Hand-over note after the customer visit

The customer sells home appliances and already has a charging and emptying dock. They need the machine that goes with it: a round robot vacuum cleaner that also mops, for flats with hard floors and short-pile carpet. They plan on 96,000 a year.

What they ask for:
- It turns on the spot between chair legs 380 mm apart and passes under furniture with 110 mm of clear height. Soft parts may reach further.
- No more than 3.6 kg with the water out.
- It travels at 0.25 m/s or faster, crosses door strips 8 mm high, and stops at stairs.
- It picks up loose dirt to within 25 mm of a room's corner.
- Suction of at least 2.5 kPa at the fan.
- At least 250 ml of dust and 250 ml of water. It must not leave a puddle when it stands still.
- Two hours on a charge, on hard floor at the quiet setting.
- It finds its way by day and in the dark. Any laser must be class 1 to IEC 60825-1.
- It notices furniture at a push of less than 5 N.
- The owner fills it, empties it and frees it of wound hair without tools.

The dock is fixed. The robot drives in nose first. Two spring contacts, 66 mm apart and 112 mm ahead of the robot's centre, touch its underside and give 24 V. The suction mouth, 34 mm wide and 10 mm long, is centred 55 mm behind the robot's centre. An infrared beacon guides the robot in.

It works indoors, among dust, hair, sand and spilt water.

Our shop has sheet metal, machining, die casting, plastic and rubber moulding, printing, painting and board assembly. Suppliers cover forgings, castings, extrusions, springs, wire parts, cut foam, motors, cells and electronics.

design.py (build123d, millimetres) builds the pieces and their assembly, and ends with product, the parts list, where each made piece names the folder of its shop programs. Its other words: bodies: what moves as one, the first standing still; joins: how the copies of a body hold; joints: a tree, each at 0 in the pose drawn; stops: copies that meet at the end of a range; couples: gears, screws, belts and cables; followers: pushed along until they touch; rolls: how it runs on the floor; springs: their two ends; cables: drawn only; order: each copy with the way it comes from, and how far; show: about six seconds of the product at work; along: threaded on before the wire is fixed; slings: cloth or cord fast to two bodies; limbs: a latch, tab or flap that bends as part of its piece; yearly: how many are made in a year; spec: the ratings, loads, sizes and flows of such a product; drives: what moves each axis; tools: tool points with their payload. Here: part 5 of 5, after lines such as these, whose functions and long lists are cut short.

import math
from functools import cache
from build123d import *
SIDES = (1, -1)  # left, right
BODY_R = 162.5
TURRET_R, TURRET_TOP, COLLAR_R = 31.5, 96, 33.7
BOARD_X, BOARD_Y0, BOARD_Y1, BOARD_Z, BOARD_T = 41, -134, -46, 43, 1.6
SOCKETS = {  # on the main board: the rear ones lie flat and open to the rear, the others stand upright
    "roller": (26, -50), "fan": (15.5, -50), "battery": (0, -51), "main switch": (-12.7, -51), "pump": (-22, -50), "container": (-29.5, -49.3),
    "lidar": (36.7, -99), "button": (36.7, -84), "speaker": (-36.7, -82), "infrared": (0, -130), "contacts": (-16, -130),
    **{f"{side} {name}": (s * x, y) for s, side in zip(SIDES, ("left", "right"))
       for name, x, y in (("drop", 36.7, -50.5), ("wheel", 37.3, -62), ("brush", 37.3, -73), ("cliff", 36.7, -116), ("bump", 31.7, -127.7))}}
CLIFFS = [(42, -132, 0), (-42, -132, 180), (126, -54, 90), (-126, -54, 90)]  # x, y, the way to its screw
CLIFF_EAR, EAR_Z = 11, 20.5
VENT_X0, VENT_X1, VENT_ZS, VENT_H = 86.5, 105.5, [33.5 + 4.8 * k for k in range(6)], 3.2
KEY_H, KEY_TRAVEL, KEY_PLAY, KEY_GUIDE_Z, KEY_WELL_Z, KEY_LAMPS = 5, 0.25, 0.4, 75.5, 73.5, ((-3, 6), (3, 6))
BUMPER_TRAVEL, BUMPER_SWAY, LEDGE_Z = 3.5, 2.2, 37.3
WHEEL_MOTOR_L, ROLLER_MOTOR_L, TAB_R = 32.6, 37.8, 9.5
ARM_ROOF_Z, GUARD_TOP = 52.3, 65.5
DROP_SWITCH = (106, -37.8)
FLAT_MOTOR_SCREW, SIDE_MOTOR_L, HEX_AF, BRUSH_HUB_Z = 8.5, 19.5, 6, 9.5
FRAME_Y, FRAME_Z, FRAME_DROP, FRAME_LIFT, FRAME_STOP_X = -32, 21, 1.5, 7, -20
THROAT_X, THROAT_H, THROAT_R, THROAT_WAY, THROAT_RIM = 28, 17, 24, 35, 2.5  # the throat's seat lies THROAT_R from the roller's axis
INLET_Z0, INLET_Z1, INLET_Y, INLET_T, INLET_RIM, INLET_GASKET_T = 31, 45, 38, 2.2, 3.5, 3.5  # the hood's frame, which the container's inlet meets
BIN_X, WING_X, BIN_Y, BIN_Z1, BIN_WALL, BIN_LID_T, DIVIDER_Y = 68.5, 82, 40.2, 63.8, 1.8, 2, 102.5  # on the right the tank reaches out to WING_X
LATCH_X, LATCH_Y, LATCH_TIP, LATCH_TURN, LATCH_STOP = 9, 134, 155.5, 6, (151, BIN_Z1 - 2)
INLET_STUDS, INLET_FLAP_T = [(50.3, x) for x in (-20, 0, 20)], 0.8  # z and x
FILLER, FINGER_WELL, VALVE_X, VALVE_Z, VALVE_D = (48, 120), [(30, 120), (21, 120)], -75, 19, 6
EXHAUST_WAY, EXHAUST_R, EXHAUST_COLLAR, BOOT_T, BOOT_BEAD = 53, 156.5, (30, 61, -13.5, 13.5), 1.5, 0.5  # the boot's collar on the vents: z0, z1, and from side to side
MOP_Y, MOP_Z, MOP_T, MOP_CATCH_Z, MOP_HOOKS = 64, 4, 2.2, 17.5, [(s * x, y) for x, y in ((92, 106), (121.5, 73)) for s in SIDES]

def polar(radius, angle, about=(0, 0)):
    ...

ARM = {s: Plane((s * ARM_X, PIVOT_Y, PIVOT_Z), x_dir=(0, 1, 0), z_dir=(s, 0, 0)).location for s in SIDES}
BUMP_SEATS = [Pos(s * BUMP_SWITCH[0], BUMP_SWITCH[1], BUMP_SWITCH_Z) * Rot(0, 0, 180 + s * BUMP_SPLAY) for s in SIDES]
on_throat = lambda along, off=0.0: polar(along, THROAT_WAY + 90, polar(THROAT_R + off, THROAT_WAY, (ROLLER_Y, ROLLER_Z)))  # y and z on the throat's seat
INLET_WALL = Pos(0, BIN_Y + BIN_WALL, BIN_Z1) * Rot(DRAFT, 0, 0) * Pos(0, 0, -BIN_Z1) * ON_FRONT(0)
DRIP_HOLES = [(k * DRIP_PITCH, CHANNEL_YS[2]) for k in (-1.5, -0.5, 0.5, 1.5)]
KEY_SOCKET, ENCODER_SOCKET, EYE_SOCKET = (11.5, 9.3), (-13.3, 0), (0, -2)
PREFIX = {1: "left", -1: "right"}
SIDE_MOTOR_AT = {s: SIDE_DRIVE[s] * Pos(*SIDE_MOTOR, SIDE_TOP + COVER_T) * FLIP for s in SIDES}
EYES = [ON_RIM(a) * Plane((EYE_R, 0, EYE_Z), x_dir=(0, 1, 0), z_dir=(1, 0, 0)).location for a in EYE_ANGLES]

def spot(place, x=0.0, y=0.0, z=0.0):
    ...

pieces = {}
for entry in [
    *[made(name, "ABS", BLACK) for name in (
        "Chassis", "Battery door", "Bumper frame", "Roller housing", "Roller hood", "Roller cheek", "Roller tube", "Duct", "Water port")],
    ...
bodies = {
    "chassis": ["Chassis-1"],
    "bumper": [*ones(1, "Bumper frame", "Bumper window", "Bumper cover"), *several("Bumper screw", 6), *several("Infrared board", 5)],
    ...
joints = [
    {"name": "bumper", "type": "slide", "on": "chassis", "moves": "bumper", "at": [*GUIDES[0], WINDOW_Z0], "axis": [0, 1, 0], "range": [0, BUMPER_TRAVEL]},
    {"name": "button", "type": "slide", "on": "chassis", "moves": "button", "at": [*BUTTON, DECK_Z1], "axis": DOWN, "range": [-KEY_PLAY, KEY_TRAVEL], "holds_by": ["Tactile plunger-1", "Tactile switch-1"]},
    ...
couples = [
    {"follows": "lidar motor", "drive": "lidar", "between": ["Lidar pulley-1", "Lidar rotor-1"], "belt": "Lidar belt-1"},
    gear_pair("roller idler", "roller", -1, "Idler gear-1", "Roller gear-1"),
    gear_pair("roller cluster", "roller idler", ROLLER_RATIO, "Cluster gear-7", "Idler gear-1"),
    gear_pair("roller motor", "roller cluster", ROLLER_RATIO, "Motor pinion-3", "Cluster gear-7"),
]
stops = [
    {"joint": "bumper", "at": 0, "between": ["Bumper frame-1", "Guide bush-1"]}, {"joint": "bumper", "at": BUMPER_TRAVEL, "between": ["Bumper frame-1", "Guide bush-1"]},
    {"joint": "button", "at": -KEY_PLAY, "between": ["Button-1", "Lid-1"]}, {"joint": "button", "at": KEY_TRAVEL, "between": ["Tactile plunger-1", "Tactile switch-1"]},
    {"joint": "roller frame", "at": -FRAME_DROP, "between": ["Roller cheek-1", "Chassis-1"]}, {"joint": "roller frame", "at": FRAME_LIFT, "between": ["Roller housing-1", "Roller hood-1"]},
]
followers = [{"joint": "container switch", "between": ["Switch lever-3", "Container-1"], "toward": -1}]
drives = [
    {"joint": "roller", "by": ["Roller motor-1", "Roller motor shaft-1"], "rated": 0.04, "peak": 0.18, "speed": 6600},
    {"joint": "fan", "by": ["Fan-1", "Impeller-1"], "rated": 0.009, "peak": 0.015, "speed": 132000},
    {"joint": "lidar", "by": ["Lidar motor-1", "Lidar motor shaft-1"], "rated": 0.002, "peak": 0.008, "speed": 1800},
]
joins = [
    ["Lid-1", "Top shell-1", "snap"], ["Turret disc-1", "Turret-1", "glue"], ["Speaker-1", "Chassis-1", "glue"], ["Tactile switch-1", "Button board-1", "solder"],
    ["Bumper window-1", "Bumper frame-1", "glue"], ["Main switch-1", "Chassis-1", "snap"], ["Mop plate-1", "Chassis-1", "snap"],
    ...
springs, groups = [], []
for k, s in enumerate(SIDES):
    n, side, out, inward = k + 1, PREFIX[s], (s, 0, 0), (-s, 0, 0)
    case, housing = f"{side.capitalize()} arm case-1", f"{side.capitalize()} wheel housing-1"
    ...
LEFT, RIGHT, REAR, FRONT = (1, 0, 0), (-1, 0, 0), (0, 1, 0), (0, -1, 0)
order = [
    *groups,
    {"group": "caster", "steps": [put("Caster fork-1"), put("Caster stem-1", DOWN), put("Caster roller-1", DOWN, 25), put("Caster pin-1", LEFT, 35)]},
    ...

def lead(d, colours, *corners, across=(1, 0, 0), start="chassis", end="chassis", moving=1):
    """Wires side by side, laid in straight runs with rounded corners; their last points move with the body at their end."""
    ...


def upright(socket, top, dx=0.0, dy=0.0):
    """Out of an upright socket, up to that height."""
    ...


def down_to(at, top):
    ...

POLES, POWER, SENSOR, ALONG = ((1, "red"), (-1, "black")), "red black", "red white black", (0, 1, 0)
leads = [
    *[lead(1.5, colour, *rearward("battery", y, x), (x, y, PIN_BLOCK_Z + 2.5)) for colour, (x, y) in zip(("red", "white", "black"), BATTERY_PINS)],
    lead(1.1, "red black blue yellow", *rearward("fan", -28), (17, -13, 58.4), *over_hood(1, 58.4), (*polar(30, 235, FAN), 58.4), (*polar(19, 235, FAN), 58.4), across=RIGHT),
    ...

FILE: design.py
for k, s in enumerate(SIDES):
    side, encoder = PREFIX[s], spot(ARM[s], *ENCODER_SOCKET, -WHEEL_MOTOR_L - BOARD_T - 4.3)
    row = (0, s, 0)  # the ways of the sockets along that edge of the main board count up in this direction
    leads += [
        lead(0.9, "brown orange red black white", *upright(f"{side} wheel", 56), (s * 48, SOCKETS[f"{side} wheel"][1], 56), (s * 48, encoder[1] + 10.5, encoder[2]), (s * 48, *encoder[1:]), encoder, across=row, end=f"{side} arm"),
        lead(0.9, "yellow black", *upright(f"{side} drop", 64), (s * 70, -50, 66), (s * 94, -50, 66), *down_to((s * DROP_SWITCH[0], DROP_SWITCH[1] + 3, ARM_ROOF_Z + 3.5), 66), across=ALONG),
        *[lead(1.1, colour, *upright(f"{side} brush", z, dy=-p * s), *down_to(spot(SIDE_MOTOR_AT[s], 0, p * s * TAB_R, -SIDE_MOTOR_L - 3), z)) for (p, colour), z in zip(POLES, (61.3, 62.5))],  # plus on opposite tabs: the brushes turn opposed
        lead(0.7, SENSOR, *upright(f"{side} cliff", 55, dy=-1.9), *down_to((s * CLIFFS[0][0], CLIFFS[0][1], EAR_Z + 1.8), 55), across=row),
        lead(0.7, "yellow black", *upright(f"{side} bump", 52), (s * 46, -125, 52), *down_to(spot(BUMP_SEATS[k], 0, -3, 3.5), 52)),
        lead(0.7, SENSOR, *upright(f"{side} cliff", 56.5, dy=1.9), (s * 46, -123.5, 56.5), (s * 70, -116, 54), (s * 98, -92, 45), (s * 122, -74, 40), *down_to((s * CLIFFS[2][0], CLIFFS[2][1], EAR_Z + 1.8), 40), across=row),
        lead(0.7, SENSOR, *upright("infrared", 62, 3.75 * s), (s * 3.75, -136.5, 62), (s * 22, -136.5, 62), (s * 52, -128.5, 60), *[spot(EYES[2 + s], *EYE_SOCKET, back) for back in (-14, -3.6)], end="bumper", moving=3),
        lead(0.7, SENSOR, *upright("infrared", 60, 7.5 * s), (s * 7.5, -137, 60), (s * 22, -133.5, 60), (s * 52, -125, 62), (s * 100, -92, 61.5), *[spot(EYES[2 + 2 * s], *EYE_SOCKET, back) for back in (-11, -3.6)], end="bumper", moving=3),
    ]
cables = [wire for wires in leads for wire in wires]

product = {
    "name": "Round lidar robot vacuum cleaner with two side brushes and a mop",
    "yearly": 96000,
    "pieces": pieces,
    "bodies": bodies,
    "joins": joins,
    "joints": joints,
    "stops": stops,
    "couples": couples,
    "followers": followers,
    "slings": [["Throat bellows-1", "chassis", "roller frame"]],  # thin rubber, fast to both: it folds as the frame floats
    "springs": springs,
    "drives": drives,
    "tools": [{"on": "Container-1", "at": [0, 125, 40], "payload_kg": 0.33}],  # the water
    "limbs": [{"name": "latch", "of": "Tank cover-1", "box": [[-8, LATCH_Y + 0.5, 50], [8, 165, 70]], "at": [0, LATCH_Y + 0.5, BIN_Z1 + 1], "axis": [-1, 0, 0], "range": [0, LATCH_TURN]},
              {"name": "inlet flap", "of": "Inlet flap-1", "box": [[-THROAT_X - 3, BIN_Y, INLET_Z0 - 3], [THROAT_X + 3, BIN_Y + 5, INLET_Z1 + 2.5]],
               "at": spot(INLET_WALL, INLET_Z1 + 2.5, 0, INLET_FLAP_T / 2), "axis": LEFT, "range": [0, 60]}],
    "rolls": {"along": FRONT, "wheels": [["left wheel", "Tyre-1"], ["right wheel", "Tyre-2"], ["caster roller", "Caster roller-1"]]},
    "cables": cables,
    "order": order,
    "show": [
        {"move": {"button": KEY_TRAVEL}, "seconds": 0.3},
        {"move": {"button": 0, "lidar": 360, "fan": 1440, "inlet flap": 60}, "seconds": 0.7, "steady": True},
        {"move": {"roll": 300, "lidar": 1800, "fan": 7200, "roller": 2160, "left brush": 1080, "right brush": 1080}, "seconds": 3, "steady": True},
        {"move": {"bumper": BUMPER_TRAVEL, "roller frame": FRAME_LIFT, "lidar": 1980, "fan": 7920, "roller": 2430, "left brush": 1200, "right brush": 1200}, "seconds": 0.4, "steady": True},
        {"move": {"roll": 150, "bumper": 0, "roller frame": 0, "caster": 180, "lidar": 2880, "fan": 11520, "roller": 3600, "left brush": 1800, "right brush": 1800}, "seconds": 1.8, "steady": True},
    ],
    "spec": {
        "size": [None, None, TURRET_TOP],
        "grams": 3200,
        "volts": 14.4,
        "run_hours": 2,  # on a hard floor, with the fan on its quiet setting
        "flows": [{"of": "air", "in": [0, *on_throat(0, -1)], "out": [*polar(BODY_R - 2, EXHAUST_WAY), VENT_ZS[2]], "open": {"inlet flap": 60}},
                  {"of": "water", "in": [VALVE_X, DIVIDER_Y + 8, VALVE_Z], "out": [*DRIP_HOLES[3], MOP_Z + 1], "bore": 1.2}],
    },
}
